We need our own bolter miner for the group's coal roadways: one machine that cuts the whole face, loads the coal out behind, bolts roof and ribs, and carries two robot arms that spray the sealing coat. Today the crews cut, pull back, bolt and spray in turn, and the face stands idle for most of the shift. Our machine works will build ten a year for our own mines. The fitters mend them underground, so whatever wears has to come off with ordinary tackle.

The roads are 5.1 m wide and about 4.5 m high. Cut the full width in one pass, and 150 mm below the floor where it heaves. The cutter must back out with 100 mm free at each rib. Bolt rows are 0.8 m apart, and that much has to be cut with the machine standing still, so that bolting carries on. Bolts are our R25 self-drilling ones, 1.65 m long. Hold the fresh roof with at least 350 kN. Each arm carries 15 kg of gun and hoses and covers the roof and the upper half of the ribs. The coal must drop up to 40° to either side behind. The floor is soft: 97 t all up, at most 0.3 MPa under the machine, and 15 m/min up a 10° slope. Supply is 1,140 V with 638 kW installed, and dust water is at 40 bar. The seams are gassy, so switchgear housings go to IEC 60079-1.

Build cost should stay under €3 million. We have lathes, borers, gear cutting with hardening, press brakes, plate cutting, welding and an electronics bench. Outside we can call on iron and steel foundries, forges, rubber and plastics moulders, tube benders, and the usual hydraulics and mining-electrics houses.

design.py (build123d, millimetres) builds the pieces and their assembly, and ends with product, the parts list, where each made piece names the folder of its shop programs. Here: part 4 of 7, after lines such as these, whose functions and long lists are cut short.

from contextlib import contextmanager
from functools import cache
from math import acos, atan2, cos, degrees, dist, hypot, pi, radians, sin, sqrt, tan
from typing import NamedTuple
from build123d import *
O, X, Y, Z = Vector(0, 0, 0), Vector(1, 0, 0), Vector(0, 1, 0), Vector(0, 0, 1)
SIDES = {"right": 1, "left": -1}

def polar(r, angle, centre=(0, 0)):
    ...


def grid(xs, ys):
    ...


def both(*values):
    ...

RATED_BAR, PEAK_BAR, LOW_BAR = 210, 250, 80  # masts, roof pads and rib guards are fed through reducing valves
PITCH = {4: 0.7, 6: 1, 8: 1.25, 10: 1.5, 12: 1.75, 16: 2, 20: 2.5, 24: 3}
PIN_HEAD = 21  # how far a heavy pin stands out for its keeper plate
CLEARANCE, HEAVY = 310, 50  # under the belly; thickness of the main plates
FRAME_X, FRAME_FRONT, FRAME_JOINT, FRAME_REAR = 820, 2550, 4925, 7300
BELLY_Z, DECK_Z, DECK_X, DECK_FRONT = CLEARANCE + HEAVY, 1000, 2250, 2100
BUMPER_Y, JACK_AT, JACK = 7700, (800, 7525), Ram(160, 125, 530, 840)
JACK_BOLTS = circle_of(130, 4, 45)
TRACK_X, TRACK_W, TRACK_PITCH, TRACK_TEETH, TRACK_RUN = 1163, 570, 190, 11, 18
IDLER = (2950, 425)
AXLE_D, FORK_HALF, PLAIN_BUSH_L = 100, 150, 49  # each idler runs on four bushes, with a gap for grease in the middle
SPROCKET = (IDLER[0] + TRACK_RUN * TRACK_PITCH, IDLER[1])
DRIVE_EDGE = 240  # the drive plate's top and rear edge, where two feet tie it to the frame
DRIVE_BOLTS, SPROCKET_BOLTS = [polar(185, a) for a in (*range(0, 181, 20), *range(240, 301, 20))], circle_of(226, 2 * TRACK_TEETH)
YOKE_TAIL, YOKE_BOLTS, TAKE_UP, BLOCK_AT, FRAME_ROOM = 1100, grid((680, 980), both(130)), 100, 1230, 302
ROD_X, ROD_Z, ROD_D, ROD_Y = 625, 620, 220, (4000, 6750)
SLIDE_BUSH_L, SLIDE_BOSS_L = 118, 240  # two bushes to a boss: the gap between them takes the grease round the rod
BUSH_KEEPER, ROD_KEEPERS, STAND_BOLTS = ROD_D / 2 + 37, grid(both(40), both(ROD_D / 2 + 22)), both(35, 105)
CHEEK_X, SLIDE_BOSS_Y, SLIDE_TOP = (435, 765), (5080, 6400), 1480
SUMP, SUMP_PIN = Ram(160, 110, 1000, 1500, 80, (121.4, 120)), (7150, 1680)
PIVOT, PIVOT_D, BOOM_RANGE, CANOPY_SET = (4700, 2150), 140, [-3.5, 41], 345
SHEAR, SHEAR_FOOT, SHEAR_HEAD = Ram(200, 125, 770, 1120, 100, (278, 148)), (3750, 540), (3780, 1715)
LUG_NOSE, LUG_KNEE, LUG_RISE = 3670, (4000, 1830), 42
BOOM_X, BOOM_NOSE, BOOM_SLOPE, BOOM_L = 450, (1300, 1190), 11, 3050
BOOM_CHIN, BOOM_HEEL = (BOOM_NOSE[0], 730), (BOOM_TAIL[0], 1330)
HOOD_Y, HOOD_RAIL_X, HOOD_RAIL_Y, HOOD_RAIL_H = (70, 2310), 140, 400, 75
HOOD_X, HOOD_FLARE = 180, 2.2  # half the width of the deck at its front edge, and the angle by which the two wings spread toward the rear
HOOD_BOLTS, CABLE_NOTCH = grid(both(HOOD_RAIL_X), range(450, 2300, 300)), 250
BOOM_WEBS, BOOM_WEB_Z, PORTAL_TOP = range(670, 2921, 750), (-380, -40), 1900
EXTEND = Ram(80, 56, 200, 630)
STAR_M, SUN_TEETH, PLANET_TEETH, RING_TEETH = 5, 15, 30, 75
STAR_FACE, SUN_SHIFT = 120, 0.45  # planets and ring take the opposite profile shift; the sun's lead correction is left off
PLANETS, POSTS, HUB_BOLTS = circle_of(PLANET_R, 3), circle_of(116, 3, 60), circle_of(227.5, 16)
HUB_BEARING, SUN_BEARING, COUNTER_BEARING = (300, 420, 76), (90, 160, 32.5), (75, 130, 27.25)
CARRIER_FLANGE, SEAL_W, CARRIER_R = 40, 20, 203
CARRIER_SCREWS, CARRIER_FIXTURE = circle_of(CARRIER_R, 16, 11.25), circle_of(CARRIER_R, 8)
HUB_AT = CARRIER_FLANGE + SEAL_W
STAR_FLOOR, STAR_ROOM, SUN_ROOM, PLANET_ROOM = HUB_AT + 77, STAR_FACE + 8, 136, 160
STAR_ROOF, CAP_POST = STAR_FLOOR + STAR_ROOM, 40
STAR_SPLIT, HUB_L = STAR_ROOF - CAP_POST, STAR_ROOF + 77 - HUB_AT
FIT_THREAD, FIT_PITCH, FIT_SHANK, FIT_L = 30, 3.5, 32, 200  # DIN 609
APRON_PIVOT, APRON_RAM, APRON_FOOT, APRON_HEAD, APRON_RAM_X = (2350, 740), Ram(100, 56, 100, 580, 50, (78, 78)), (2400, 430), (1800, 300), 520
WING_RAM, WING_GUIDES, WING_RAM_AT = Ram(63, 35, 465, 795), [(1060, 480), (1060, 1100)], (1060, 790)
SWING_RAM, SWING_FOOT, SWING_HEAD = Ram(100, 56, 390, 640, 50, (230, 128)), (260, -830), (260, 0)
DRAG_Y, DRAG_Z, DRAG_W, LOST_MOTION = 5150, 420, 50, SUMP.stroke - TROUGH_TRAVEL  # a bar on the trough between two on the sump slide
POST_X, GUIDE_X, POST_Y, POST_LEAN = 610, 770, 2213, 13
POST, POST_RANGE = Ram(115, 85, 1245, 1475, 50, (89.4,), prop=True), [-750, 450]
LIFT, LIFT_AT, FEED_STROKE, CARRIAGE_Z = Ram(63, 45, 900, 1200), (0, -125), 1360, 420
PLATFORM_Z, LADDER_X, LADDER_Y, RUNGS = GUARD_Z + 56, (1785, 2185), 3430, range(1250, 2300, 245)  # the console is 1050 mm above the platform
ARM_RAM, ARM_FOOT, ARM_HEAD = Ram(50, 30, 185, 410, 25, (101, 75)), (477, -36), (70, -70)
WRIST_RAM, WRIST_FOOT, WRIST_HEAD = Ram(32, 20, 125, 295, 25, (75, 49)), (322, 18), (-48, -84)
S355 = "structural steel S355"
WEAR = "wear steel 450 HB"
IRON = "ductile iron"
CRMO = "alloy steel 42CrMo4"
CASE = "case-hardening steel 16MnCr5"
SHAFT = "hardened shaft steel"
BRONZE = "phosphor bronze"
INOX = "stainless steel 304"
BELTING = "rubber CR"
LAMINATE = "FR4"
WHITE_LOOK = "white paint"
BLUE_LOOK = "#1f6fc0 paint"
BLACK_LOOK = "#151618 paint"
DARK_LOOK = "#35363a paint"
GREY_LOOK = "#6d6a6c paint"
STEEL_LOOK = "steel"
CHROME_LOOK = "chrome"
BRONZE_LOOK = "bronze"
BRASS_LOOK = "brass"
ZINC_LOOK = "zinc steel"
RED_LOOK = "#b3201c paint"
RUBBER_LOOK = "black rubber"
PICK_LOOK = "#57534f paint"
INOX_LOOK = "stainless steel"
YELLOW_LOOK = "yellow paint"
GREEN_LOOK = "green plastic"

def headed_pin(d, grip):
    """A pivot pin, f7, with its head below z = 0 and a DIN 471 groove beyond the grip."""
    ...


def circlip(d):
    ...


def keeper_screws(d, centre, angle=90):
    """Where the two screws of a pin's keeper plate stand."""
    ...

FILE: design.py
@cache
def make_pin_25x126():
    with BuildPart() as piece:
        headed_pin(25, 126)
    return piece.part


@cache
def make_pin_50x63():
    with BuildPart() as piece:
        headed_pin(50, 63)
    return piece.part


@cache
def make_pin_50x126():
    with BuildPart() as piece:
        headed_pin(50, 126)
    return piece.part


@cache
def make_pin_50x140():
    with BuildPart() as piece:
        headed_pin(50, 140)
    return piece.part


@cache
def make_pin_50x231():
    with BuildPart() as piece:
        headed_pin(50, 231)
    return piece.part


@cache
def make_pin_50x338():
    with BuildPart() as piece:
        headed_pin(50, 338)
    return piece.part


@cache
def make_pin_80x83():
    with BuildPart() as piece:
        headed_pin(80, 83)
    return piece.part


@cache
def make_pin_80x222():
    with BuildPart() as piece:
        headed_pin(80, 222)
    return piece.part


@cache
def make_circlip_25():
    with BuildPart() as piece:
        circlip(25)
    return piece.part


@cache
def make_circlip_50():
    with BuildPart() as piece:
        circlip(50)
    return piece.part


@cache
def make_circlip_65():
    with BuildPart() as piece:
        circlip(65)
    return piece.part


@cache
def make_circlip_80():
    with BuildPart() as piece:
        circlip(80)
    return piece.part


# ---------------------------------------------------------------- Parts list

def shape_of(piece):
    return globals()["make_" + piece.lower().replace(" ", "_")]()


def tapped_holes(piece):
    """Every bore of a bought unit that has a thread's diameter."""
    found = []
    for face in shape_of(piece).faces().filter_by(GeomType.CYLINDER):
        rims = [e for e in face.edges().filter_by(GeomType.CIRCLE) if e.is_closed]
        if len(rims) == 2 and (d := round(2 * rims[0].radius, 3)) in PITCH and face.is_circular_concave:
            found.append({"male": False, "d": d, "pitch": PITCH[d], "from": rims[0].arc_center, "to": rims[1].arc_center})
    return found


def made(piece, material, finish):
    return {piece: {"folder": piece.lower().replace(" ", "_"), "material": material, "finish": finish}}

def bought(piece, name, finish, grams, material="steel", male=None, plain=False, **words):
    threads = [] if plain else tapped_holes(piece)
    if male:
        threads.append({"male": True, "d": male[0], "pitch": PITCH[male[0]], "from": O, "to": Z * -male[1]})
    return {piece: {"bought": name, "material": material, "finish": finish, "grams": grams, **words, **({"threads": threads} if threads else {})}}


def cylinder(piece, ram, finish):
    name = f"hydraulic cylinder {ram.bore}/{ram.rod} x {ram.stroke}, {PEAK_BAR} bar, with load-holding valve" + " and stroke sensor" * (ram != EXTEND)
    grams = lambda part: round(shape_of(piece + part).volume * 0.00785, -2)
    return {**bought(piece + " barrel", name, finish, grams(" barrel"), plain=bool(ram.pin)), **bought(piece + " rod", name, CHROME_LOOK, grams(" rod"), plain=bool(ram.pin))}


def parts_list():
    return {
        **made("Belly plate", S355, WHITE_LOOK),
        **made("Frame side front", S355, WHITE_LOOK),
        **made("Frame side rear", S355, WHITE_LOOK),
        **made("Front deck", S355, WHITE_LOOK),
        **made("Rear deck", S355, WHITE_LOOK),
        **made("Deck rib", S355, WHITE_LOOK),
        **made("Sponson plate", S355, WHITE_LOOK),
        **made("Rear wall", S355, WHITE_LOOK),
        **made("Bumper floor", S355, WHITE_LOOK),
        **cylinder("Jack", JACK, WHITE_LOOK),
        **made("Jack skid", S355, WHITE_LOOK),
        **made("Track tie", S355, WHITE_LOOK),
        **made("Track plate", S355, WHITE_LOOK),
        **made("Track rail", S355, STEEL_LOOK),
        **made("Idler fork", S355, WHITE_LOOK),
        **made("Yoke washer", S355, WHITE_LOOK),
        **made("Tension block", S355, WHITE_LOOK),
        **made("Drive plate", S355, WHITE_LOOK),
        **made("Idler wheel", WEAR, DARK_LOOK),
        **made("Idler hub", S355, DARK_LOOK),
        **made("Idler axle", CRMO, STEEL_LOOK),
        **made("Keeper plate", S355, ZINC_LOOK),
        **made("Track sprocket", WEAR, DARK_LOOK),
        **bought("Track drive case", "hydraulic track motor 59 kW with planetary gearbox 180.64:1 and spring brake, 99 kNm", DARK_LOOK, 150000),
        **bought("Track drive hub", "hydraulic track motor 59 kW with planetary gearbox 180.64:1 and spring brake, 99 kNm", DARK_LOOK, 203000),
        **bought("Track chain", "crawler chain, 47 links of 190 pitch with 570 mm shoes", DARK_LOOK, 2250000),
        **made("Rod stand", S355, WHITE_LOOK),
        **made("Guide rod", SHAFT, CHROME_LOOK),
        **made("Slide cheek", S355, BLUE_LOOK),
        **made("Slide top", S355, BLUE_LOOK),
        **made("Slide diaphragm", S355, BLUE_LOOK),
        **made("Slide boss", S355, BLUE_LOOK),
        **made("Slide bush", BRONZE, BRONZE_LOOK),
        **made("Heavy lug", S355, WHITE_LOOK),
        **cylinder("Sump cylinder", SUMP, BLUE_LOOK),
        **made("Portal", S355, WHITE_LOOK),
        **made("Portal cap", S355, WHITE_LOOK),
        **made("Boom side", S355, WHITE_LOOK),
        **made("Boom top", S355, WHITE_LOOK),
        **made("Boom bottom", S355, WHITE_LOOK),
        **made("Boom diaphragm", S355, WHITE_LOOK),
        **made("Boom face", S355, WHITE_LOOK),
        **made("Gusset", S355, WHITE_LOOK),
        **made("Boom lug", S355, DARK_LOOK),
        **made("Boom shoulder", S355, WHITE_LOOK),
        **made("Pivot boss", S355, DARK_LOOK),
        **made("Pivot bush", BRONZE, BRONZE_LOOK),
        **made("Pivot pin", CRMO, STEEL_LOOK),
        **made("Heavy pin", CRMO, STEEL_LOOK),
        **made("Shear head pin", CRMO, STEEL_LOOK),
        **cylinder("Shear cylinder", SHEAR, BLUE_LOOK),
        **made("Boom hood", S355, WHITE_LOOK),
        **made("Hood wing", S355, WHITE_LOOK),
        **made("Hood nose", S355, WHITE_LOOK),
        **made("Hood rail", S355, WHITE_LOOK),
        **made("Inner cheek", S355, WHITE_LOOK),
        **made("Outer cheek", S355, WHITE_LOOK),
        **made("Outer cheek left", S355, WHITE_LOOK),
        **made("Web frame", S355, WHITE_LOOK),
        **made("Web band", S355, WHITE_LOOK),
        **made("Web comb", S355, WHITE_LOOK),
        **made("Case frame", S355, WHITE_LOOK),
        **made("Motor plate", S355, WHITE_LOOK),
        **made("Motor plate left", S355, WHITE_LOOK),
        **made("Gearcase foot", S355, WHITE_LOOK),
        **bought("Cutter motor", "flameproof water-cooled motor 1140 V 170 kW 1480 rpm with torque limiter and thermistors", WHITE_LOOK, 690000),
        **bought("Cutter rotor", "flameproof water-cooled motor 1140 V 170 kW 1480 rpm with torque limiter and thermistors", STEEL_LOOK, 215000),
        **made("Motor pinion", CASE, STEEL_LOOK),
        **made("First wheel", CASE, STEEL_LOOK),
        **made("Web idler", CASE, STEEL_LOOK),
        **made("Web wheel", CASE, STEEL_LOOK),
        **made("Planet", CASE, STEEL_LOOK),
        **made("Countershaft", CASE, STEEL_LOOK),
        **made("Sun shaft", CASE, STEEL_LOOK),
        **made("Sun collar", CRMO, STEEL_LOOK),
        **bought("Bearing shim", "shim ring DIN 988 105 x 130 x 1, from a set of 0.1 to 2", STEEL_LOOK, 36),
        **bought("Pipe gland", "elbow bulkhead union M24 with bonded seal, for 6 mm pipe", ZINC_LOOK, 200, male=(24, 18)),
        **bought("Counter key", "parallel key DIN6885 A 22 x 14 x 70, steel C45", STEEL_LOOK, 160),
        **bought("Motor key", "parallel key DIN6885 A 18 x 11 x 70, steel C45", STEEL_LOOK, 100),
        **made("Idler pin", CRMO, STEEL_LOOK),
        **bought("Idler bearing inner", "double-row cylindrical roller bearing, 80 x 140 x 76, inner ring 80 wide", STEEL_LOOK, 3300),
        **bought("Idler bearing outer", "double-row cylindrical roller bearing, 80 x 140 x 76, inner ring 80 wide", STEEL_LOOK, 1900),
        **bought("Planet bearing inner", "double-row cylindrical roller bearing, 50 x 90 x 120, inner ring 128 wide", STEEL_LOOK, 2250),
        **bought("Planet bearing outer", "double-row cylindrical roller bearing, 50 x 90 x 120, inner ring 128 wide", STEEL_LOOK, 1200),
        **bought("Hub bearing cup", "taper roller bearing 32960, 300 x 420 x 76", STEEL_LOOK, 10000),
        **bought("Hub bearing cone", "taper roller bearing 32960, 300 x 420 x 76", STEEL_LOOK, 21000),
        **bought("Sun bearing cup", "taper roller bearing 90 x 160 x 32.5", STEEL_LOOK, 850),
        **bought("Sun bearing cone", "taper roller bearing 90 x 160 x 32.5", STEEL_LOOK, 1700),
        **bought("Counter bearing cup", "taper roller bearing 30215, 75 x 130 x 27.25", STEEL_LOOK, 450),
        **bought("Counter bearing cone", "taper roller bearing 30215, 75 x 130 x 27.25", STEEL_LOOK, 950),
        **made("Carrier base", CRMO, STEEL_LOOK),
        **bought("Fit bolt M30x200", "hexagon fit bolt DIN 609 M30 x 200, grade 10.9", STEEL_LOOK, 1500, plain=True,
                 threads=[{"male": True, "d": FIT_THREAD, "pitch": FIT_PITCH, "from": Z * (50 - FIT_L), "to": Z * -FIT_L}]),
        **made("Carrier cap", CRMO, STEEL_LOOK),
        **made("Planet pin", CRMO, STEEL_LOOK),
        **made("Ring hub", CRMO, STEEL_LOOK),
        **bought("Face seal", "mechanical face seal 440 x 486 x 20", STEEL_LOOK, 4000),
        **made("Hub spacer", S355, BLACK_LOOK),
        **bought("Union stator", "flat two-passage rotary union, 250 bar", STEEL_LOOK, 1500),
        **bought("Union rotor", "flat two-passage rotary union, 250 bar", STEEL_LOOK, 1300),
        **made("Drive disc", S355, BLACK_LOOK),
        **made("Spool tube", S355, BLACK_LOOK),
        **made("Spool ring", S355, BLACK_LOOK),
        **made("Centre shell", S355, BLACK_LOOK),
        **made("Split bar", S355, BLACK_LOOK),
        **made("Tapped split bar", S355, BLACK_LOOK),
        **made("Side shell", S355, BLACK_LOOK),
        **made("Centring ring", S355, BLACK_LOOK),
        **made("Guide band", BRONZE, BRONZE_LOOK),
        **made("Drive tube", S355, BLACK_LOOK),
        **made("Drive key", S355, STEEL_LOOK),
        **made("Key plate", S355, BLACK_LOOK),
        **made("Bright sleeve", S355, CHROME_LOOK),
        **made("End shell", S355, BLACK_LOOK),
        **made("End disc", S355, BLACK_LOOK),
        **cylinder("Shift cylinder", EXTEND, DARK_LOOK),
        **made("Pedestal", S355, BLACK_LOOK),
        **bought("Pick holder", "forged weld-on pick block with hardened 30 mm sleeve", BLACK_LOOK, 3200, material="structural steel S355"),
        **bought("Heavy pick holder", "forged weld-on pick block on a pedestal, with hardened 30 mm sleeve", BLACK_LOOK, 6000, material="structural steel S355"),
        **bought("Pick", "conical coal pick, carbide tip, 30 mm shank with spring sleeve", PICK_LOOK, 1100),
        **made("Head roof", S355, WHITE_LOOK),
        **made("Head wall", S355, WHITE_LOOK),
        **made("Head brow", S355, WHITE_LOOK),
        **made("Breaker flange", S355, WHITE_LOOK),
        **made("Breaker neck", S355, WHITE_LOOK),
        **made("Breaker band", S355, WHITE_LOOK),
        **made("Breaker comb", S355, WHITE_LOOK),
        **made("Spray bar", S355, BLUE_LOOK),
        **bought("Spray nozzle", "hollow-cone water nozzle M16", BLUE_LOOK, 60, male=(16, 10)),
        **made("Bar end", S355, BLUE_LOOK),
        **made("Bar horn", S355, BLUE_LOOK),
        **made("Bar visor", S355, BLUE_LOOK),
        **made("Motor hood", IRON, WHITE_LOOK),
        **made("Hose guard", S355, BLUE_LOOK),
        **made("Guard leg", S355, BLUE_LOOK),
        **made("Trough cheek", S355, WHITE_LOOK),
        **made("Trough side", S355, WHITE_LOOK),
        **made("Trough floor", S355, STEEL_LOOK),
        **made("Skid bar", S355, STEEL_LOOK),
        **made("Turntable", S355, STEEL_LOOK),
        **made("Neck side", S355, WHITE_LOOK),
        **made("Neck web", S355, WHITE_LOOK),
        **made("Chain guide", S355, STEEL_LOOK),
        **made("Board packer", S355, WHITE_LOOK),
        **made("Side board", BELTING, RUBBER_LOOK),
        **made("Board keeper", S355, WHITE_LOOK),
        **made("Trough tongue", S355, WHITE_LOOK),
        **made("Tail tongue", S355, WHITE_LOOK),
        **made("Plain bush", BRONZE, BRONZE_LOOK),
        **made("Tail side", S355, WHITE_LOOK),
        **made("Take up plate", S355, WHITE_LOOK),
        **made("Take up block", S355, WHITE_LOOK),
        **made("Tail floor", S355, STEEL_LOOK),
        **cylinder("Swing cylinder", SWING_RAM, BLUE_LOOK),
        **bought("Chain sprocket", "forged eight-tooth sprocket, 65 pitch, hardened teeth, with link rims for centre-strand chain, square bore 75", STEEL_LOOK, 9500, material="alloy steel 42CrMo4"),
        **made("Tail shaft", CRMO, STEEL_LOOK),
        **bought("Conveyor drive", "flameproof bevel gear motor 1140 V 36 kW, 235 rpm, hollow square output", WHITE_LOOK, 380000),
        **bought("Conveyor output", "flameproof bevel gear motor 1140 V 36 kW, 235 rpm, hollow square output", STEEL_LOOK, 15000),
        **bought("Foot axle", "conveyor foot roller 130 x 740 with sealed bearings", STEEL_LOOK, 17000),
        **bought("Foot roller", "conveyor foot roller 130 x 740 with sealed bearings", STEEL_LOOK, 45000),
        **bought("Flight chain", "centre-strand flight chain, 65 pitch, swivel links, 700 mm flights", DARK_LOOK, 401000),
        **bought("Neck chain", "centre-strand flight chain, 65 pitch, swivel links, 700 mm flights", DARK_LOOK, 17000),
        **bought("Tail chain", "centre-strand flight chain, 65 pitch, swivel links, 700 mm flights", DARK_LOOK, 125000),
        **made("Apron lug", S355, WHITE_LOOK),
        **cylinder("Apron cylinder", APRON_RAM, BLUE_LOOK),
        **made("Apron spine", S355, WHITE_LOOK),
        **made("Apron hinge", S355, WHITE_LOOK),
        **made("Apron bush", BRONZE, BRONZE_LOOK),
        **made("Throat floor", S355, STEEL_LOOK),
        **made("Apron lip", S355, WHITE_LOOK),
        **made("Apron deck", S355, WHITE_LOOK),
        **bought("Spinner drive", "flameproof spur and bevel gear motor 1140 V 36 kW, 45 rpm", WHITE_LOOK, 270000),
        **bought("Spinner output", "flameproof spur and bevel gear motor 1140 V 36 kW, 45 rpm", STEEL_LOOK, 40000),
        **made("Spinner disc", S355, DARK_LOOK),
        **made("Spinner star", S355, DARK_LOOK),
        **made("Apron wall", S355, WHITE_LOOK),
        **made("Apron corner", S355, WHITE_LOOK),
        **made("Apron back", S355, WHITE_LOOK),
        **made("Shield plate", S355, WHITE_LOOK),
        **made("Shield rib", S355, WHITE_LOOK),
        **made("Wing guide", S355, WHITE_LOOK),
        **made("Wing plate", S355, WHITE_LOOK),
        **made("Wing flange", S355, WHITE_LOOK),
        **made("Wing bar", SHAFT, CHROME_LOOK),
        **cylinder("Side cylinder", WING_RAM, BLUE_LOOK),
        **made("Chain lug", S355, WHITE_LOOK),
        **bought("Wing chain", "round link mining chain 14 x 50, 11 links", BLACK_LOOK, 2200),
        **bought("Large lashing point", "weld-on lashing point, 8 t", RED_LOOK, 1250),
        **bought("Small lashing point", "weld-on lashing point, 2 t", RED_LOOK, 210),
        **made("Post lug", S355, WHITE_LOOK),
        **cylinder("Post cylinder", POST, BLUE_LOOK),
        **made("Post socket", S355, DARK_LOOK),
        **made("Socket cone", S355, DARK_LOOK),
        **made("Post extension", S355, DARK_LOOK),
        **made("Guide foot", S355, WHITE_LOOK),
        **made("Canopy guide rod", S355, DARK_LOOK),
        **made("Guide tube", S355, WHITE_LOOK),
        **made("Curtain bracket", S355, WHITE_LOOK),
        **made("Header lug", S355, WHITE_LOOK),
        **made("Header", S355, WHITE_LOOK),
        **bought("Canopy nozzle", "water curtain nozzle M16 with swivel body", DARK_LOOK, 900, male=(16, 20)),
        **made("Canopy beam", S355, WHITE_LOOK),
        **made("Canopy wedge", S355, WHITE_LOOK),
        **made("Canopy roof", S355, WHITE_LOOK),
        **made("Cap floor", S355, WHITE_LOOK),
        **made("Cap rib", S355, WHITE_LOOK),
        **made("Cap plate", S355, WHITE_LOOK),
        **made("Mouth hanger", S355, GREY_LOOK),
        **made("Mouth top", S355, GREY_LOOK),
        **made("Mouth floor", S355, WHITE_LOOK),
        **made("Mouth wall", BELTING, RUBBER_LOOK),
        **made("Clamp tab", S355, ZINC_LOOK),
        **bought("Mouth chain", "link chain DIN763 7 x 37, 15 links, with weld-on end plates", ZINC_LOOK, 560),
        **made("Duct floor", S355, WHITE_LOOK),
        **made("Duct side", S355, WHITE_LOOK),
        **made("Duct collar", S355, WHITE_LOOK),
        **made("Duct band", S355, WHITE_LOOK),
        **made("Duct end", S355, WHITE_LOOK),
        **made("Duct boss", S355, WHITE_LOOK),
        **bought("Shoulder screw", "socket shoulder screw 25 x 120, thread M20", BLACK_LOOK, 620, male=(20, 27)),
        **made("Duct runner", S355, WHITE_LOOK),
        **made("Duct grille", S355, WHITE_LOOK),
        **bought("Scrubber", "wet scrubber with axial fan motor 1140 V 22 kW, 400 m3/min", WHITE_LOOK, 420000),
        **bought("Scrubber impeller", "wet scrubber with axial fan motor 1140 V 22 kW, 400 m3/min", STEEL_LOOK, 30000),
        **made("Gantry beam", S355, BLUE_LOOK),
        **made("Gantry bar", S355, STEEL_LOOK),
        **bought("Floodlight", "flameproof LED floodlight 24 V 30 W, M12 stud", WHITE_LOOK, 5500, male=(12, 10)),
        **made("Stay lug", S355, WHITE_LOOK),
        **made("Stay sleeve", S355, BLUE_LOOK),
        **made("Shift stand", S355, WHITE_LOOK),
        **made("Shift rod", SHAFT, CHROME_LOOK),
        **made("Drill table", S355, WHITE_LOOK),
        **made("Hanger", S355, WHITE_LOOK),
        **made("Flat rib", S355, WHITE_LOOK),
        **made("Column face", S355, WHITE_LOOK),
        **made("Column side", S355, WHITE_LOOK),
        **made("Column cap", S355, WHITE_LOOK),
        **bought("Valve bank", "proportional valve bank, 8 sections, 24 V intrinsically safe, field bus", DARK_LOOK, 42000, plain=True),
        **made("Bracket side", S355, WHITE_LOOK),
        **made("Bracket rib", S355, WHITE_LOOK),
        **made("Bracket top", S355, WHITE_LOOK),
        **made("Shelf cheek", S355, WHITE_LOOK),
        **made("Arm shelf", S355, WHITE_LOOK),
        **bought("Drag chain", "steel drag chain 125 x 110, pitch 160, bend radius 230, with end bracket", ZINC_LOOK, 42000),
        **made("Hose bulkhead", S355, WHITE_LOOK),
        **bought("Bulkhead union", "bulkhead hose union DN12, M24", ZINC_LOOK, 350, male=(24, 25)),
        **made("Rig foot", S355, DARK_LOOK),
        **made("Rig post", S355, DARK_LOOK),
        **made("Mast", S355, DARK_LOOK),
        **made("Mast shoe", S355, DARK_LOOK),
        **made("Mast head", S355, DARK_LOOK),
        **made("Mast back", S355, DARK_LOOK),
        **made("Feed rod", SHAFT, CHROME_LOOK),
        **cylinder("Lift cylinder", LIFT, BLUE_LOOK),
        **bought("Feed cylinder", "rodless hydraulic rope-feed cylinder, 1360 stroke, 20 kN, with stroke sensor", BLUE_LOOK, 28000),
        **bought("Feed runner", "rodless hydraulic rope-feed cylinder, 1360 stroke, 20 kN, with stroke sensor", DARK_LOOK, 2300),
        **made("Feed carriage", S355, BLUE_LOOK),
        **made("Feed bush", BRONZE, BRONZE_LOOK),
        **bought("Drill head", "hydraulic drill motor 350 Nm, 550 rpm, hollow spindle with resin needle", BLUE_LOOK, 28000),
        **bought("Drill spindle", "hydraulic drill motor 350 Nm, 550 rpm, hollow spindle with resin needle", STEEL_LOOK, 5500),
        **made("Cylinder lug", S355, DARK_LOOK),
        **made("Roof pad", S355, GREY_LOOK),
        **made("Magazine post", S355, DARK_LOOK),
        **made("Magazine frame", S355, DARK_LOOK),
        **made("Carousel arm", S355, DARK_LOOK),
        **made("Carousel ring", S355, DARK_LOOK),
        **made("Carousel shaft", S355, STEEL_LOOK),
        **made("Carousel disc", S355, DARK_LOOK),
        **made("Loader shaft", INOX, INOX_LOOK),
        **made("Loader finger", INOX, INOX_LOOK),
        **bought("Gripper magnet", "block magnet in a steel shell, 400 N, M8 stud", ZINC_LOOK, 260, male=(8, 12)),
        **bought("Roof bolt", "self-drilling hollow roof bolt R25 x 1650 with drive nut", GREY_LOOK, 4900, prop=True),
        **made("Rig cradle", S355, DARK_LOOK),
        **made("Rig bench", S355, WHITE_LOOK),
        **made("Tilt stand", S355, WHITE_LOOK),
        **made("Tilt seat", S355, DARK_LOOK),
        **bought("Tilt actuator", "helical rotary actuator 6 kNm, 180 degrees, with load-holding valve and angle sensor", DARK_LOOK, 70000),
        **bought("Tilt flange", "helical rotary actuator 6 kNm, 180 degrees, with load-holding valve and angle sensor", STEEL_LOOK, 20000),
        **made("Rib cradle", S355, DARK_LOOK),
        **made("Screen", S355, WHITE_LOOK),
        **made("Platform floor", S355, WHITE_LOOK),
        **made("Platform leaf", S355, WHITE_LOOK),
        **made("Side step", S355, WHITE_LOOK),
        **made("Handrail", S355, WHITE_LOOK),
        **made("Shelter post", S355, WHITE_LOOK),
        **made("Shelter roof", S355, WHITE_LOOK),
        **made("Guard sleeve", S355, WHITE_LOOK),
        **made("Guard beam", S355, ZINC_LOOK),
        **made("Guard sill", S355, WHITE_LOOK),
        **made("Guard post", S355, WHITE_LOOK),
        **made("Rib guard", S355, WHITE_LOOK),
        **made("Guard shield", S355, WHITE_LOOK),
        **bought("Drill console", "drill control station, two joysticks, interlock and stop button, intrinsically safe", WHITE_LOOK, 9000),
        **bought("Slew base", "hydraulic rack-and-pinion slew actuator 2.5 kNm with bearing, rotary union, load-holding valve and angle sensor", WHITE_LOOK, 17000),
        **bought("Slew housing", "hydraulic rack-and-pinion slew actuator 2.5 kNm with bearing, rotary union, load-holding valve and angle sensor", DARK_LOOK, 26000),
        **made("Turret plate", S355, WHITE_LOOK),
        **made("Turret cheek", S355, WHITE_LOOK),
        **made("Arm boss", S355, WHITE_LOOK),
        **made("Arm bush", BRONZE, BRONZE_LOOK),
        **made("Upper cheek", S355, WHITE_LOOK),
        **made("Upper cheek left", S355, WHITE_LOOK),
        **made("Upper back", S355, WHITE_LOOK),
        **made("Fore cheek", S355, WHITE_LOOK),
        **made("Fore cheek left", S355, WHITE_LOOK),
        **made("Fore back", S355, WHITE_LOOK),
        **bought("Pivot sensor", "two-axis inclination sensor in a cast cover, field bus, intrinsically safe", WHITE_LOOK, 800, plain=True),
        **cylinder("Arm cylinder", ARM_RAM, DARK_LOOK),
        **cylinder("Wrist cylinder", WRIST_RAM, DARK_LOOK),
        **bought("Arm valves", "servo valve pack, 6 functions, 24 V intrinsically safe, field bus", WHITE_LOOK, 11000, plain=True),
        **made("Wrist cheek", S355, WHITE_LOOK),
        **made("Wrist boss", S355, WHITE_LOOK),
        **made("Wrist bush", BRONZE, BRONZE_LOOK),
        **made("Wrist plate", S355, WHITE_LOOK),
        **bought("Yaw actuator", "hydraulic vane actuator 350 Nm, through shaft, with angle sensor", DARK_LOOK, 5000),
        **bought("Yaw shaft", "hydraulic vane actuator 350 Nm, through shaft, with angle sensor", STEEL_LOOK, 1600),
        **made("Yoke cheek", S355, WHITE_LOOK),
        **made("Yoke bridge", S355, WHITE_LOOK),
        **bought("Gerotor motor", "hydraulic gerotor motor 80 Nm with rotary union and angle sensor", ZINC_LOOK, 4800, plain=True),
        **bought("Gerotor flange", "hydraulic gerotor motor 80 Nm with rotary union and angle sensor", STEEL_LOOK, 900),
        **made("Shaft flange", INOX, INOX_LOOK),
        **made("Lance tube", INOX, INOX_LOOK),
        **made("Lance boss", INOX, INOX_LOOK),
        **bought("Mixer valve", "two-component mixing valve for spray coating, M10 stem", DARK_LOOK, 320, male=(10, 11)),
        **made("Lance tip", INOX, INOX_LOOK),
        **made("Bay wall", S355, WHITE_LOOK),
        **made("Bay cover", S355, WHITE_LOOK),
        **made("Bay roof", S355, WHITE_LOOK),
        **made("Tank side", S355, WHITE_LOOK),
        **made("Tank lid", S355, WHITE_LOOK),
        **bought("Pressure filter", "hydraulic pressure filter 10 um, 315 bar, 400 l/min", BLUE_LOOK, 28000),
        **bought("Tank filter", "tank-top return and suction filter, 600 l/min", BLUE_LOOK, 12000),
        **bought("Oil cooler", "tank-top oil cooler, water-cooled, 45 kW", BLUE_LOOK, 26000),
        **bought("Tank breather", "filler breather with level and temperature switch, M24", BLACK_LOOK, 600, male=(24, 16)),
        **bought("Pump motor", "flameproof water-cooled motor 1140 V 132 kW 1480 rpm, foot mounted, hollow keyed shaft, with thermistors", WHITE_LOOK, 880000),
        **bought("Pump rotor", "flameproof water-cooled motor 1140 V 132 kW 1480 rpm, foot mounted, hollow keyed shaft, with thermistors", STEEL_LOOK, 260000),
        **bought("Pump", "load-sensing axial piston pump 190 cm3, 250 bar", DARK_LOOK, 130000),
        **bought("Pump shaft", "load-sensing axial piston pump 190 cm3, 250 bar", STEEL_LOOK, 13000),
        **bought("Valve block", "cartridge valve block, 3 functions, 24 V intrinsically safe, field bus, M12 stud", BLUE_LOOK, 4500, male=(12, 18)),
        **bought("Drill manifold", "junction manifold for oil, water, resin and field bus, with shut-off valves", BLUE_LOOK, 28000),
        **bought("Water unit", "water booster with strainer, flow switch and DN32 inlet coupling, 150 l/min, 40 bar", BLUE_LOOK, 70000, plain=True),
        **bought("Grease pump", "automatic grease pump 24 V, 8 l, M12 stud", GREY_LOOK, 12000, male=(12, 18)),
        **bought("Resin tank", "stainless vessel 50 l with foot plate and two M24 ports", INOX_LOOK, 34000, material="stainless steel 304"),
        **bought("Metering pump", "stainless metering pump with suction lance, 24 V 60 W intrinsically safe, M24", INOX_LOOK, 7000, material="stainless steel 304", male=(24, 12)),
        **made("Enclosure back", S355, WHITE_LOOK),
        **made("Enclosure top", S355, WHITE_LOOK),
        **made("Enclosure end", S355, WHITE_LOOK),
        **made("Enclosure flange", S355, WHITE_LOOK),
        **made("Enclosure cover", S355, WHITE_LOOK),
        **made("Mounting panel", S355, WHITE_LOOK),
        **bought("Vacuum contactor", "vacuum contactor 1140 V 250 A with motor protection relay, control input 24 V 0.1 A", GREY_LOOK, 7000, material="PBT-GF30"),
        **bought("Main breaker", "motor-operated isolating breaker 1140 V 630 A with earth leakage and undervoltage trip", BLACK_LOOK, 18000, material="PBT-GF30"),
        **bought("Power supply", "control transformer and power supply 1140 V to 24 V 40 A with fused, intrinsically safe outputs", ZINC_LOOK, 24000),
        **bought("Controller", "mining machine controller 24 V with field bus master and 16 outputs", BLUE_LOOK, 1500, material="aluminium"),
        **bought("Safety relay", "two-channel emergency stop relay 24 V", YELLOW_LOOK, 350, material="PA6"),
        **made("Coil driver board", LAMINATE, GREEN_LOOK),
        **bought("Board standoff", "hexagon standoff M4 x 15, male and female", BRASS_LOOK, 5, material="brass", male=(4, 8)),
        **bought("Power socket", "flameproof keyed cable coupler 1140 V 500 A, weld-in body, with plug and cable clamp", ZINC_LOOK, 7000, material="structural steel S355"),
        **bought("Signal socket", "flameproof keyed signal socket M20, 8 poles, with plug and cable clamp", BRASS_LOOK, 250, material="brass", male=(20, 40)),
        **bought("Stop station", "emergency stop station, two normally closed contacts, intrinsically safe, M12 stud", RED_LOOK, 1250, male=(12, 18)),
        **bought("Methane sensor", "infrared methane sensor 24 V, field bus, M12 stud", INOX_LOOK, 1400, male=(12, 10)),
        **bought("Radio receiver", "remote control receiver 24 V with stop channel, M12 stud", DARK_LOOK, 1800, male=(12, 10)),
        "Bolt M10x30": {"bought": "ISO4017 M10x30"},
        "Bolt M16x30": {"bought": "ISO4017 M16x30"},
        "Bolt M20x55": {"bought": "ISO4017 M20x55"},
        "Bolt M20x110": {"bought": "ISO4017 M20x110"},
        "Bolt M24x55": {"bought": "ISO4017 M24x55", "finish": "blackened steel"},
        "Bolt M24x80": {"bought": "ISO4017 M24x80"},
        "Bolt M24x300": {"bought": "ISO4017 M24x300"},
        "Screw M4x8": {"bought": "ISO4762 M4x8"},
        "Screw M8x20": {"bought": "ISO4762 M8x20"},
        "Screw M10x35": {"bought": "ISO10642 M10x35", "finish": "blackened steel"},
        "Screw M12x40": {"bought": "ISO4762 M12x40"},
        "Screw M12x55": {"bought": "ISO4762 M12x55"},
        "Screw M16x50": {"bought": "ISO4762 M16x50"},
        "Screw M16x70": {"bought": "ISO4762 M16x70"},
        "Dowel 20x50": {"bought": "ISO2338 20x50"},
        **made("Pin 25x74", CRMO, ZINC_LOOK),
        **made("Pin 25x100", CRMO, ZINC_LOOK),
        **made("Pin 25x126", CRMO, ZINC_LOOK),
        **made("Pin 50x63", CRMO, ZINC_LOOK),
        **made("Pin 50x126", CRMO, ZINC_LOOK),
        **made("Pin 50x140", CRMO, ZINC_LOOK),
        **made("Pin 50x231", CRMO, ZINC_LOOK),
        **made("Pin 50x338", CRMO, ZINC_LOOK),
        **made("Pin 80x83", CRMO, ZINC_LOOK),
        **made("Pin 80x222", CRMO, ZINC_LOOK),
        **bought("Circlip 25", "shaft circlip DIN 471 25 x 1.2", STEEL_LOOK, 1.8, material="spring steel"),
        **bought("Circlip 50", "shaft circlip DIN 471 50 x 2", STEEL_LOOK, 11.9, material="spring steel"),
        **bought("Circlip 65", "shaft circlip DIN 471 65 x 2.5", STEEL_LOOK, 20, material="spring steel"),
        **bought("Circlip 80", "shaft circlip DIN 471 80 x 2.5", STEEL_LOOK, 38.1, material="spring steel"),
    }


HANDED = ["Outer cheek", "Motor plate", "Upper cheek", "Fore cheek"]
TWINS = {**{name: name + " left" for name in HANDED}, **{name + " left": name for name in HANDED}}


# ---------------------------------------------------------------- Putting it together

PLACES, SITES, BODIES, JOINS, ORDER = {}, {}, {"frame": []}, [], [[]]
JOINTS, LOOPS, COUPLES, STOPS, DRIVES, TOOLS, CABLES, BENDS = [], [], [], [], [], [], [], []


@cache
def mirror_plane(piece):
    """The axis along which a piece is its own mirror image, and where its middle lies on it."""
    spots = [tuple(face.center(CenterOf.MASS)) for face in shape_of(piece).faces()]
    for k in (1, 2, 0):
        middle = (min(p[k] for p in spots) + max(p[k] for p in spots)) / 2
        if all(any(dist((*p[:k], 2 * middle - p[k], *p[k + 1:]), q) < 0.05 for q in spots) for p in spots):
            return k, middle
    raise ValueError(f"{piece} needs a left-hand twin")


class Site:
    """A frame of reference on one body. On the left of the machine it is the mirror image of that on the right."""

    def __init__(self, body, origin=O, axes=(X, Y, Z)):
        self.body, self.origin, self.axes = body, origin, axes

    def way(self, v):
        return sum((axis * k for axis, k in zip(self.axes, v)), O)

    def point(self, *p):
        return self.origin + self.way(p)

    def on(self, body):
        return Site(body, self.origin, self.axes)

    def side(self, sign):
        return Site(self.body, self.origin, (self.axes[0] * sign, *self.axes[1:]))

    def flipped(self):
        return Site(self.body, self.origin, (*self.axes[:2], -self.axes[2]))

    def sub(self, at=O, z=Z, x=None, turn=0):
        """A site within this one. Looking along X its plan is the side view, looking along -Y the front view."""
        z = Vector(z).normalized()
        x = Vector(x) if x else Y if abs(z.X) > 0.99 else X
        x = (x - z * x.dot(z)).normalized().rotate(Axis(O, z), turn)
        return Site(self.body, self.point(*at), (self.way(x), self.way(z.cross(x)), self.way(z)))

    def set(self, piece, at=O, z=Z, x=None, turn=0, **joins):
        """Places a copy and lists its joins."""
        site = self.sub(at, z, x, turn)
        SITES.setdefault(piece, []).append(site)
        origin, axes = site.origin, list(site.axes)
        if axes[0].cross(axes[1]).dot(axes[2]) < 0:
            piece, (k, middle) = (TWINS[piece], (0, 0)) if piece in TWINS else (piece, mirror_plane(piece))
            origin, axes[k] = origin + axes[k] * 2 * middle, -axes[k]
        PLACES.setdefault(piece, []).append(Plane(origin, x_dir=axes[0], z_dir=axes[2]).location)
        copy = f"{piece}-{len(PLACES[piece])}"
        BODIES.setdefault(self.body, []).append(copy)
        JOINS.extend([copy, other, how] for how, others in joins.items() for other in ([others] if isinstance(others, str) else others))
        return copy

    def bring(self, copies, come):
        """One step of assembly: come is the way from which the copies arrive, a list of straight moves outward, or how they are laid in place."""
        if isinstance(come, str):
            how = {"in_place": come}
        elif isinstance(come, list):
            how = {"path": [self.way(move) for move in come]}
        else:
            how = {"from": self.way(come).normalized(), "travel": Vector(come).length if Vector(come).length > 5 else 12000}
        ORDER[-1].append({"put": list(copies), **(how if ORDER[-1] else {})})
        return copies

    def put(self, piece, at=O, z=Z, x=None, turn=0, come=None, **joins):
        """Places a copy in a step of its own; it arrives along its own Z unless told otherwise."""
        return self.bring([self.set(piece, at, z, x, turn, **joins)], come or z)[0]

    def screws(self, piece, places, z, way=Z, travel=0, approach=()):
        """Screws through the plan of this site, their heads bearing at height z."""
        out = way * (travel or int(piece.rpartition("x")[2]) + 10)
        return self.bring([self.set(piece, (*at, z), way) for at in places], [out, *approach] if approach else out)

    @contextmanager
    def aside(self, name, come):
        """What is put inside this block is built on the bench and then brought as one."""
        ORDER.append([])
        yield
        steps = ORDER.pop()
        ORDER[-1].append({"group": name, "steps": steps})
        self.bring(["@" + name], come)

    def joint(self, kind, name, at=O, axis=Z, span=None, **words):
        """A hinge or slide on this body; gives the same site on the new body."""
        hand = round(self.axes[0].cross(self.axes[1]).dot(self.axes[2])) if kind == "hinge" else 1
        JOINTS.append({"name": name, "type": kind, "on": self.body, "moves": name, "at": self.point(*at), "axis": self.way(axis) * hand, **({"range": span} if span else {}), **words})
        return self.on(name)

    def via(self, *points):
        """Corners of a cable on this body."""
        return [(self.body, self.point(*p)) for p in points]


def drive(joint, unit, rated, speed, peak=None, brake=True):
    DRIVES.append({"joint": joint, "by": list(unit), "rated": round(rated), "peak": round(peak or rated * PEAK_BAR / RATED_BAR), "speed": speed, "brake": brake})


def mesh(follower, driver, ratio, wheels):
    COUPLES.append({"follows": follower, "drive": driver, "ratio": ratio, "between": list(wheels)})


def cable(d, finish, *runs, bend=0):
    """A cable or hose through rounded corners; between two bodies it hangs free."""
    bodies, corners = zip(*(p for run in runs for p in run))
    legs = [b - a for a, b in zip(corners, corners[1:])]
    cuts = [0, *(max(d, (bend or 4 * d) * tan(radians(u.get_angle(v)) / 2)) for u, v in zip(legs, legs[1:])), 0]
    fits = [min(1, 0.98 * leg.length / (a + b or 1)) for leg, a, b in zip(legs, cuts, cuts[1:])]
    through = [[bodies[0], corners[0], legs[0].normalized()]]
    for k in range(1, len(legs)):
        for way, step in ((legs[k - 1].normalized(), -1), (legs[k].normalized(), 1)):
            at = corners[k] + way * (step * cuts[k] * min(fits[k - 1:k + 1]))
            if bodies[k + step] == bodies[k] and min((at - through[-1][1]).length, (at - corners[-1]).length) > d / 2:
                through.append([bodies[k], at, way])
    CABLES.append({"d": d, "finish": finish, "through": [*through, [bodies[-1], corners[-1], legs[-1].normalized()]]})


def unit(site, fixed, body, moving, come=Z, **joins):
    """A bought unit whose moving part belongs to another body."""
    return site.bring([site.set(fixed, **joins), site.on(body).set(moving)], come)


def clipped_pin(site, d, grip, at, way=Z, approach=(), clip_approach=()):
    """A headed pin and its circlip; the head bears at the given point."""
    pin = site.sub(at, -way)
    copy = site.put(f"Pin {d}x{grip}", at, -way, come=[way * (grip + 35), *approach] if approach else way * (grip + 30))
    off = way * -(0.15 * d + 8)
    site.bring([pin.set(f"Circlip {d}", Z * (grip + 0.35), snap=copy)], [off, *clip_approach] if clip_approach else off)
    return copy


def keeper_pin(site, piece, d, at, angle=90, travel=320):
    """A heavy pin, locked by a plate with two screws."""
    copy = site.put(piece, at, come=Z * travel)
    site.sub(at, turn=angle).put("Keeper plate", (d / 2 + 26, 0, 0), come=[X * 15, Z * 12])
    site.screws("Bolt M16x30", keeper_screws(d, at[:2], angle), at[2] + 10)
    return copy


def swinging_ram(base, link, piece, ram, foot, head, pivot, speed, come=Z, ports=1):
    """A cylinder pinned between two bodies in the plan of the base's site, which turns the link about the pivot."""
    name = f"{piece.lower()} {len(PLACES.get(piece + ' barrel', ())) + 1}"
    way = Vector(*head) - Vector(*foot)
    case = base.joint("hinge", name + " barrel", foot, span=[-60, 60])
    rod = case.joint("slide", name + " rod", head, way.normalized(), [ram.closed - way.length, ram.closed + ram.stroke - way.length])
    LOOPS.append({"between": [rod.body, link], "at": base.point(*head), "axis": base.way(Z)})
    across = way.cross(Z) * ports
    pair = base.bring([case.set(piece + " barrel", foot, way, across), rod.set(piece + " rod", Vector(*head) - way.normalized() * ram.closed, way, across)], come)
    return pair, ram.push * abs((Vector(*pivot) - Vector(*foot)).cross(way.normalized()).Z) / 1000, speed


def straight_ram(site, piece, body, out=0, come=Z, **joins):
    """A cylinder along the site's Z that pushes a slide; out is how far its rod stands out."""
    return site.bring([site.set(piece + " barrel", **joins), site.on(body).set(piece + " rod", Z * out)], come)


FRAME, BASE = Site("frame"), {}  # BASE: copies that later groups are joined to


def main_frame():
    belly = [FRAME.put("Belly plate", (0, FRAME_FRONT, CLEARANCE))]
    belly += [FRAME.put("Belly plate", (0, FRAME_JOINT, CLEARANCE), weld=belly)]
    wall = FRAME.put("Rear wall", (0, FRAME_REAR + HEAVY, 0), -Y, come=Y, weld=belly[1])
    floor = FRAME.put("Bumper floor", Z * CLEARANCE, weld=wall)
    bumper = FRAME.put("Rear wall", (0, BUMPER_Y + HEAVY, 0), -Y, come=Y, weld=floor)
    for hand, s in SIDES.items():
        f = FRAME.side(s)
        front = f.put("Frame side front", X * FRAME_X, X, weld=belly[0])
        rear = f.put("Frame side rear", X * FRAME_X, X, come=Z, weld=[belly[1], front, wall])
        f.put("Heavy lug", (1300, BUMPER_Y + HEAVY + 150, 520), X, turn=-90, come=Y, weld=bumper)
        crawler(f, hand, front, rear)
        decks = [f.put("Front deck", Z * (DECK_Z - HEAVY), weld=front)]
        decks += [f.put("Rear deck", Z * (DECK_Z - HEAVY), weld=[rear, decks[0], wall, bumper])]
        for deck, side, middle in zip(decks, (front, rear), (3550, 6045)):
            ribs = [f.put("Deck rib", Y * (middle + y), -Y, come=X, weld=[deck, side]) for y in range(-1000, 1001, 500)]
            f.put("Sponson plate", (DECK_X - DECK_Z, middle, 600 - HEAVY), x=-Y, come=X, weld=ribs)
            flank = f.put("Sponson plate", (DECK_X - HEAVY, middle, 0), X, weld=[deck, *ribs])
            for z in (430, 710) * (side == front):
                f.put("Side step", (DECK_X, LADDER_Y + 240, z), come=X, weld=flank)
        BASE[hand] = {"side": front, "front": decks[0], "rear": decks[1]}
        jack = f.joint("slide", f"{hand} jack", (*JACK_AT, BELLY_Z), -Z, [0, JACK.stroke])
        drive(jack.body, straight_ram(f.sub((*JACK_AT, BELLY_Z + JACK.closed - 90), -Z), "Jack", jack.body, come=-Z), JACK.push, 50)
        f.sub(JACK_AT).screws("Bolt M24x80", JACK_BOLTS, BELLY_Z + 35)
        jack.put("Jack skid", (*JACK_AT, BELLY_Z - 130), come=Y)
        jack.screws("Bolt M24x80", [JACK_AT], BELLY_Z - 130, -Z)
    BASE["belly"] = belly


def crawler(f, hand, front, rear):
    t = f.sub(X * TRACK_X, X)
    ties = [t.put("Track tie", (y, IDLER[1], FRAME_X + HEAVY - TRACK_X), weld=side) for y, side in ((3700, front), (4600, front), (5350, rear))]
    inner = t.put("Track plate", Z * (100 - FRAME_ROOM), weld=ties)
    rails = [f.put("Track rail", (TRACK_X, IDLER[0] + 450, IDLER[1] + z), Y, come=X, weld=inner) for z in both(265)]
    across = f.sub((TRACK_X, IDLER[0] + BLOCK_AT, IDLER[1]), Y)
    blocks = [across.put("Tension block", Y * z, come=X, weld=inner) for z in both(100)]
    across.screws("Bolt M24x300", grid(both(120), both(100)), YOKE_TAIL + 300 - BLOCK_AT, approach=[X * 2000])
    t.put("Track plate", Z * 150, weld=[*rails, *blocks])
    carrier = t.put("Drive plate", (*SPROCKET, -200), come=X * 400, weld=inner)
    for way in (Y, Z):
        f.put("Guide foot", Vector(2 * FRAME_X + HEAVY - GUIDE_X, *SPROCKET) + way * DRIVE_EDGE, way, -X, come=X, weld=[rear, carrier])
    idler = t.sub(IDLER).joint("hinge", f"{hand} idler")
    with t.aside(f"{hand} idler yoke", -X):
        bridge = across.put("Tension block", Z * (800 - BLOCK_AT), turn=90)
        for z, way in ((-FORK_HALF, -Z), (FORK_HALF - HEAVY, Z)):
            t.put("Idler fork", (*IDLER, z), come=way, weld=bridge)
        with t.aside(idler.body, -X):
            hub = idler.put("Idler hub", Z * -95)
            wheel = idler.put("Idler wheel", Z * -25, weld=hub)
            for way, k in grid((Z, -Z), (1, 2)):
                idler.put("Plain bush", way * -(1 + k * PLAIN_BUSH_L), way, come=-way, press=hub)
        keeper_pin(t, "Idler axle", AXLE_D, (*IDLER, FORK_HALF), 0, 450)
        t.screws("Bolt M10x30", [IDLER], FORK_HALF + PIN_HEAD)
    t.bring([t.sub(IDLER).set("Yoke washer", (*at, 200)) for at in YOKE_BOLTS], Z)
    t.sub(IDLER).screws("Bolt M20x110", YOKE_BOLTS, 230)
    seat = t.sub((*SPROCKET, -200))
    hub = seat.sub(turn=-90).joint("hinge", f"{hand} track", Z * 200)
    drive(hub.body, seat.bring([seat.set("Track drive case"), hub.set("Track drive hub")], Z), 80000, 58, 99000)
    seat.screws("Bolt M24x80", DRIVE_BOLTS, 0, -Z, 400)
    sprocket = hub.put("Track sprocket", Z * 175)
    hub.screws("Bolt M24x80", SPROCKET_BOLTS, 225)
    chain = t.put("Track chain", IDLER, come="wound")
    COUPLES.append({"follows": idler.body, "drive": hub.body, "between": [wheel, sprocket], "belt": chain})

def sump_slide():
    slide = FRAME.on("sump")
    with FRAME.aside("slide", Z):
        top = slide.put("Slide top", Z * SLIDE_TOP)
        for s in SIDES.values():
            f = slide.side(s)
            f.put("Heavy lug", (61, SUMP_PIN[0] - SUMP.closed, SUMP_PIN[1]), X, come=Z, weld=top)
            webs = []
            for x in CHEEK_X:
                cheek = f.put("Slide cheek", X * x, X, weld=[top, *webs])
                if not webs:
                    stops = [drag_bar(f, x - 20, DRAG_Y + y, cheek, -Z) for y in (-DRAG_W - 0.2, DRAG_W + LOST_MOTION + 0.2)]
                for y in SLIDE_BOSS_Y * (not webs):
                    webs += [f.put("Slide diaphragm", (ROD_X, y + at, ROD_Z), -Y, come=X, weld=cheek) for at in (25, SLIDE_BOSS_L)]
                    boss = f.put("Slide boss", (ROD_X, y, ROD_Z), Y, come=Y * 300, weld=webs[-2:])
                    BASE["boss", s, y] = boss
            for y in SLIDE_BOSS_Y:
                for end in (f.sub((ROD_X, y, ROD_Z), -Y), f.sub((ROD_X, y + SLIDE_BOSS_L, ROD_Z), Y)):
                    end.put("Slide bush", Z * -SLIDE_BUSH_L, come=Z * 300, press=BASE["boss", s, y])
                    end.bring([end.sub(turn=a).set("Keeper plate", X * BUSH_KEEPER) for a in both(90)], Z * 60)
                    end.screws("Bolt M16x30", grid(both(40), both(BUSH_KEEPER)), 10)
            side = f.sub(X * ROD_X, X)
            BASE["shear", s] = swinging_ram(side, "boom", "Shear cylinder", SHEAR, SHEAR_FOOT, SHEAR_HEAD, PIVOT, 3, Y)
            keeper_pin(side.sub((*SHEAR_FOOT, -190), -Z), "Heavy pin", SHEAR.pin, (0, 0, 0), 0, 400)
            f.on("frame").put("Guide rod", (ROD_X, ROD_Y[0], ROD_Z), Y)
    STOPS.extend({"joint": "conveyor", "at": at, "between": [BASE["drag bar"], stop]} for at, stop in zip((0, -LOST_MOTION), stops))
    for s in SIDES.values():
        for y, way in zip(ROD_Y, (-Y, Y)):
            end = FRAME.side(s).sub((ROD_X, y, ROD_Z), way, X * -way.Y)
            end.put("Rod stand", Z * -HEAVY, come=Z * 60)
            FRAME.side(s).sub((ROD_X, y - way.Y * HEAVY / 2)).screws("Bolt M24x80", grid(STAND_BOLTS, [0]), CLEARANCE, -Z)
            end.bring([end.sub(turn=a).set("Keeper plate", X * ROD_KEEPERS[-1][1]) for a in both(90)], Z * 40)
            end.screws("Bolt M16x30", ROD_KEEPERS, 10)


def portal():
    wall = FRAME.put("Portal", Y * (FRAME_REAR + HEAVY), -Y, come=Z, weld=[BASE[hand]["rear"] for hand in SIDES])
    ribs = []
    for hand, s in SIDES.items():
        ribs += [FRAME.side(s).put("Boom diaphragm", (FRAME_X, FRAME_REAR - BOOM_WEB_Z[1], DECK_Z + BOOM_X), X, -Z, come=Z, weld=[wall, BASE[hand]["rear"]])]  # stands on end as the leg's rib
        FRAME.side(s).put("Heavy lug", (61, *SUMP_PIN), X, turn=90, come=Z, weld=wall)
    drive("sump", straight_ram(FRAME.sub((0, *SUMP_PIN), -Y, Z), "Sump cylinder", "sump", come=X), SUMP.push, 50)
    clipped_pin(FRAME, SUMP.pin, 222, (111, *SUMP_PIN), X)
    clipped_pin(FRAME.on("sump"), SUMP.pin, 222, (111, SUMP_PIN[0] - SUMP.closed, SUMP_PIN[1]), X)
    BASE["portal"] = FRAME.put("Portal cap", (0, FRAME_REAR, PORTAL_TOP), weld=[wall, *ribs])


def cutter_boom():
    boom = FRAME.on("sump").joint("hinge", "boom", (0, *PIVOT), -X, BOOM_RANGE, after={"canopy": CANOPY_SET})
    roof = boom.sub((0, *BOOM_NOSE), (0, *polar(1, 90 + BOOM_SLOPE)))
    with boom.aside("boom", Z):
        face = boom.put("Boom face", Y * BOOM_NOSE[0], -Y)
        sides = [boom.side(s).put("Boom side", X * BOOM_X, X, weld=face) for s in SIDES.values()]
        boom.put("Boom bottom", (0, *BOOM_CHIN), (0, BOOM_CHIN[1] - BOOM_HEEL[1], BOOM_HEEL[0] - BOOM_CHIN[0]), come=-Z, weld=sides)
        for y in BOOM_WEBS:
            roof.put("Boom diaphragm", Y * y, -Y, come=Z, weld=sides)
        top = roof.put("Boom top", Z * -40, come=(0, 0.19, 1), weld=sides)
        for x in both(HOOD_RAIL_X):
            roof.put("Hood rail", (x, 0, HOOD_RAIL_H / 2), Y, come=Z, weld=top)
        for s, side in zip(SIDES.values(), sides):
            b = boom.side(s)
            for z in (690, 855):
                b.put("Gusset", (BOOM_X + HEAVY, BOOM_NOSE[0], z), come=X, weld=[face, side])
            inner = b.put("Boom lug", X * (BOOM_X + HEAVY), X, weld=side)
            boss = b.put("Pivot boss", (ROD_X - 125, *PIVOT), X, weld=inner)
            outer = b.put("Boom lug", X * (ROD_X + 75), X, weld=boss)
            b.sub((ROD_X, *LUG_KNEE), (0, *polar(1, 90 + LUG_RISE))).put("Tilt seat", Y * 340, turn=90, weld=[inner, outer])
            b.put("Boom shoulder", Y * 3610, -Y, come=X, weld=side)
            for way in (X, -X):
                b.put("Pivot bush", Vector(ROD_X, *PIVOT) - way * 139.2, way, come=way * -150, press=boss)
        cutter_head(face)
    for s in SIDES.values():
        keeper_pin(FRAME.on("sump").side(s).sub(z=X), "Pivot pin", PIVOT_D, (*PIVOT, CHEEK_X[1] + HEAVY), 0, 420)
        keeper_pin(boom.side(s).sub(z=X), "Shear head pin", SHEAR.pin, (*SHEAR_HEAD, ROD_X + 125), 0)
    pair, torque, speed = BASE["shear", 1]
    drive("boom", pair, 2 * torque, speed)  # both cylinders; one is named
    with roof.aside("boom hood", Z):
        deck = roof.put("Boom hood", Z * HOOD_RAIL_H)
        roof.put("Hood nose", Y * (HOOD_Y[0] + 14), -Y, weld=deck)
        for s in SIDES.values():
            roof.side(s).put("Hood wing", (HOOD_X, HOOD_Y[0], 0), turn=-HOOD_FLARE, weld=deck)
    roof.screws("Screw M12x40", HOOD_BOLTS, HOOD_RAIL_H + 6)


def taper_bearing(site, kind, cup_body, cone_body, at, way, come):
    return site.bring([site.on(cup_body).set(kind + " bearing cup", at, way), site.on(cone_body).set(kind + " bearing cone", at, way)], come)


def keyed_wheel(shaft, key, size, d, z, wheel, width, come=Z, **joins):
    shaft.put(key, (d / 2 - 0.62 * size[1], 0, z), X, Z, come=X * 30)
    return shaft.put(wheel, Z * (z - width / 2), come=come, **joins)


def running_gear(site, name, piece, bearing, at, width, turn):
    """A gear that runs on a roller bearing on a fixed pin."""
    wheel = site.sub(at, turn=turn).joint("hinge", name, axis=Z * round(site.way(Z).X * site.axes[0].cross(site.axes[1]).dot(site.axes[2])))
    with site.aside(name, Z):
        copy = wheel.put(piece, Z * (-width / 2))
        wheel.bring([wheel.set(bearing + " outer", press=copy), wheel.on(site.body).set(bearing + " inner")], Z)
    return copy


def star_stage(face, name, drum, sun, sun_joint):
    """Fixed carrier, three planets and the turning ring that carries a drum, on one face of a web."""
    taper_bearing(face, "Sun", "boom", sun_joint, Z * SUN_BEARING[2], -Z, Z)
    base = face.put("Carrier base")
    face.screws("Screw M16x70", CARRIER_SCREWS, CARRIER_FLANGE + 1)
    face.put("Face seal", Z * CARRIER_FLANGE, press=base)  # two lapped rings on rubber toric rings, one turning with the hub
    face.bring([face.set("Planet pin", (*at, -25), press=base) for at in PLANETS], Z)
    taper_bearing(face, "Hub", drum, "boom", Z * (HUB_AT + HUB_BEARING[2]), -Z, Z)
    planets = [running_gear(face, f"{name} planet {k + 1}", "Planet", "Planet bearing", (*at, STAR_FLOOR + STAR_ROOM / 2), STAR_FACE, 180 / PLANET_TEETH) for k, at in enumerate(PLANETS)]
    ring = face.on(drum).put("Ring hub", Z * HUB_AT, turn=180)
    taper_bearing(face, "Hub", drum, "boom", Z * (HUB_AT + HUB_L - HUB_BEARING[2]), Z, Z)
    face.put("Carrier cap", Z * STAR_ROOF)
    face.screws("Fit bolt M30x200", POSTS, HUB_AT + HUB_L)
    for k, planet in enumerate(planets):
        if k or "outer" in name:
            mesh(f"{name} planet {k + 1}", sun_joint, -SUN_TEETH / PLANET_TEETH, (planet, sun))
    if "inner" in name:
        mesh(f"{name} planet 1", drum, RING_TEETH / PLANET_TEETH, (planets[0], ring))
        mesh(sun_joint, f"{name} planet 1", -PLANET_TEETH / SUN_TEETH, (sun, planets[0]))
    else:
        mesh(drum, f"{name} planet 1", PLANET_TEETH / RING_TEETH, (ring, planets[0]))
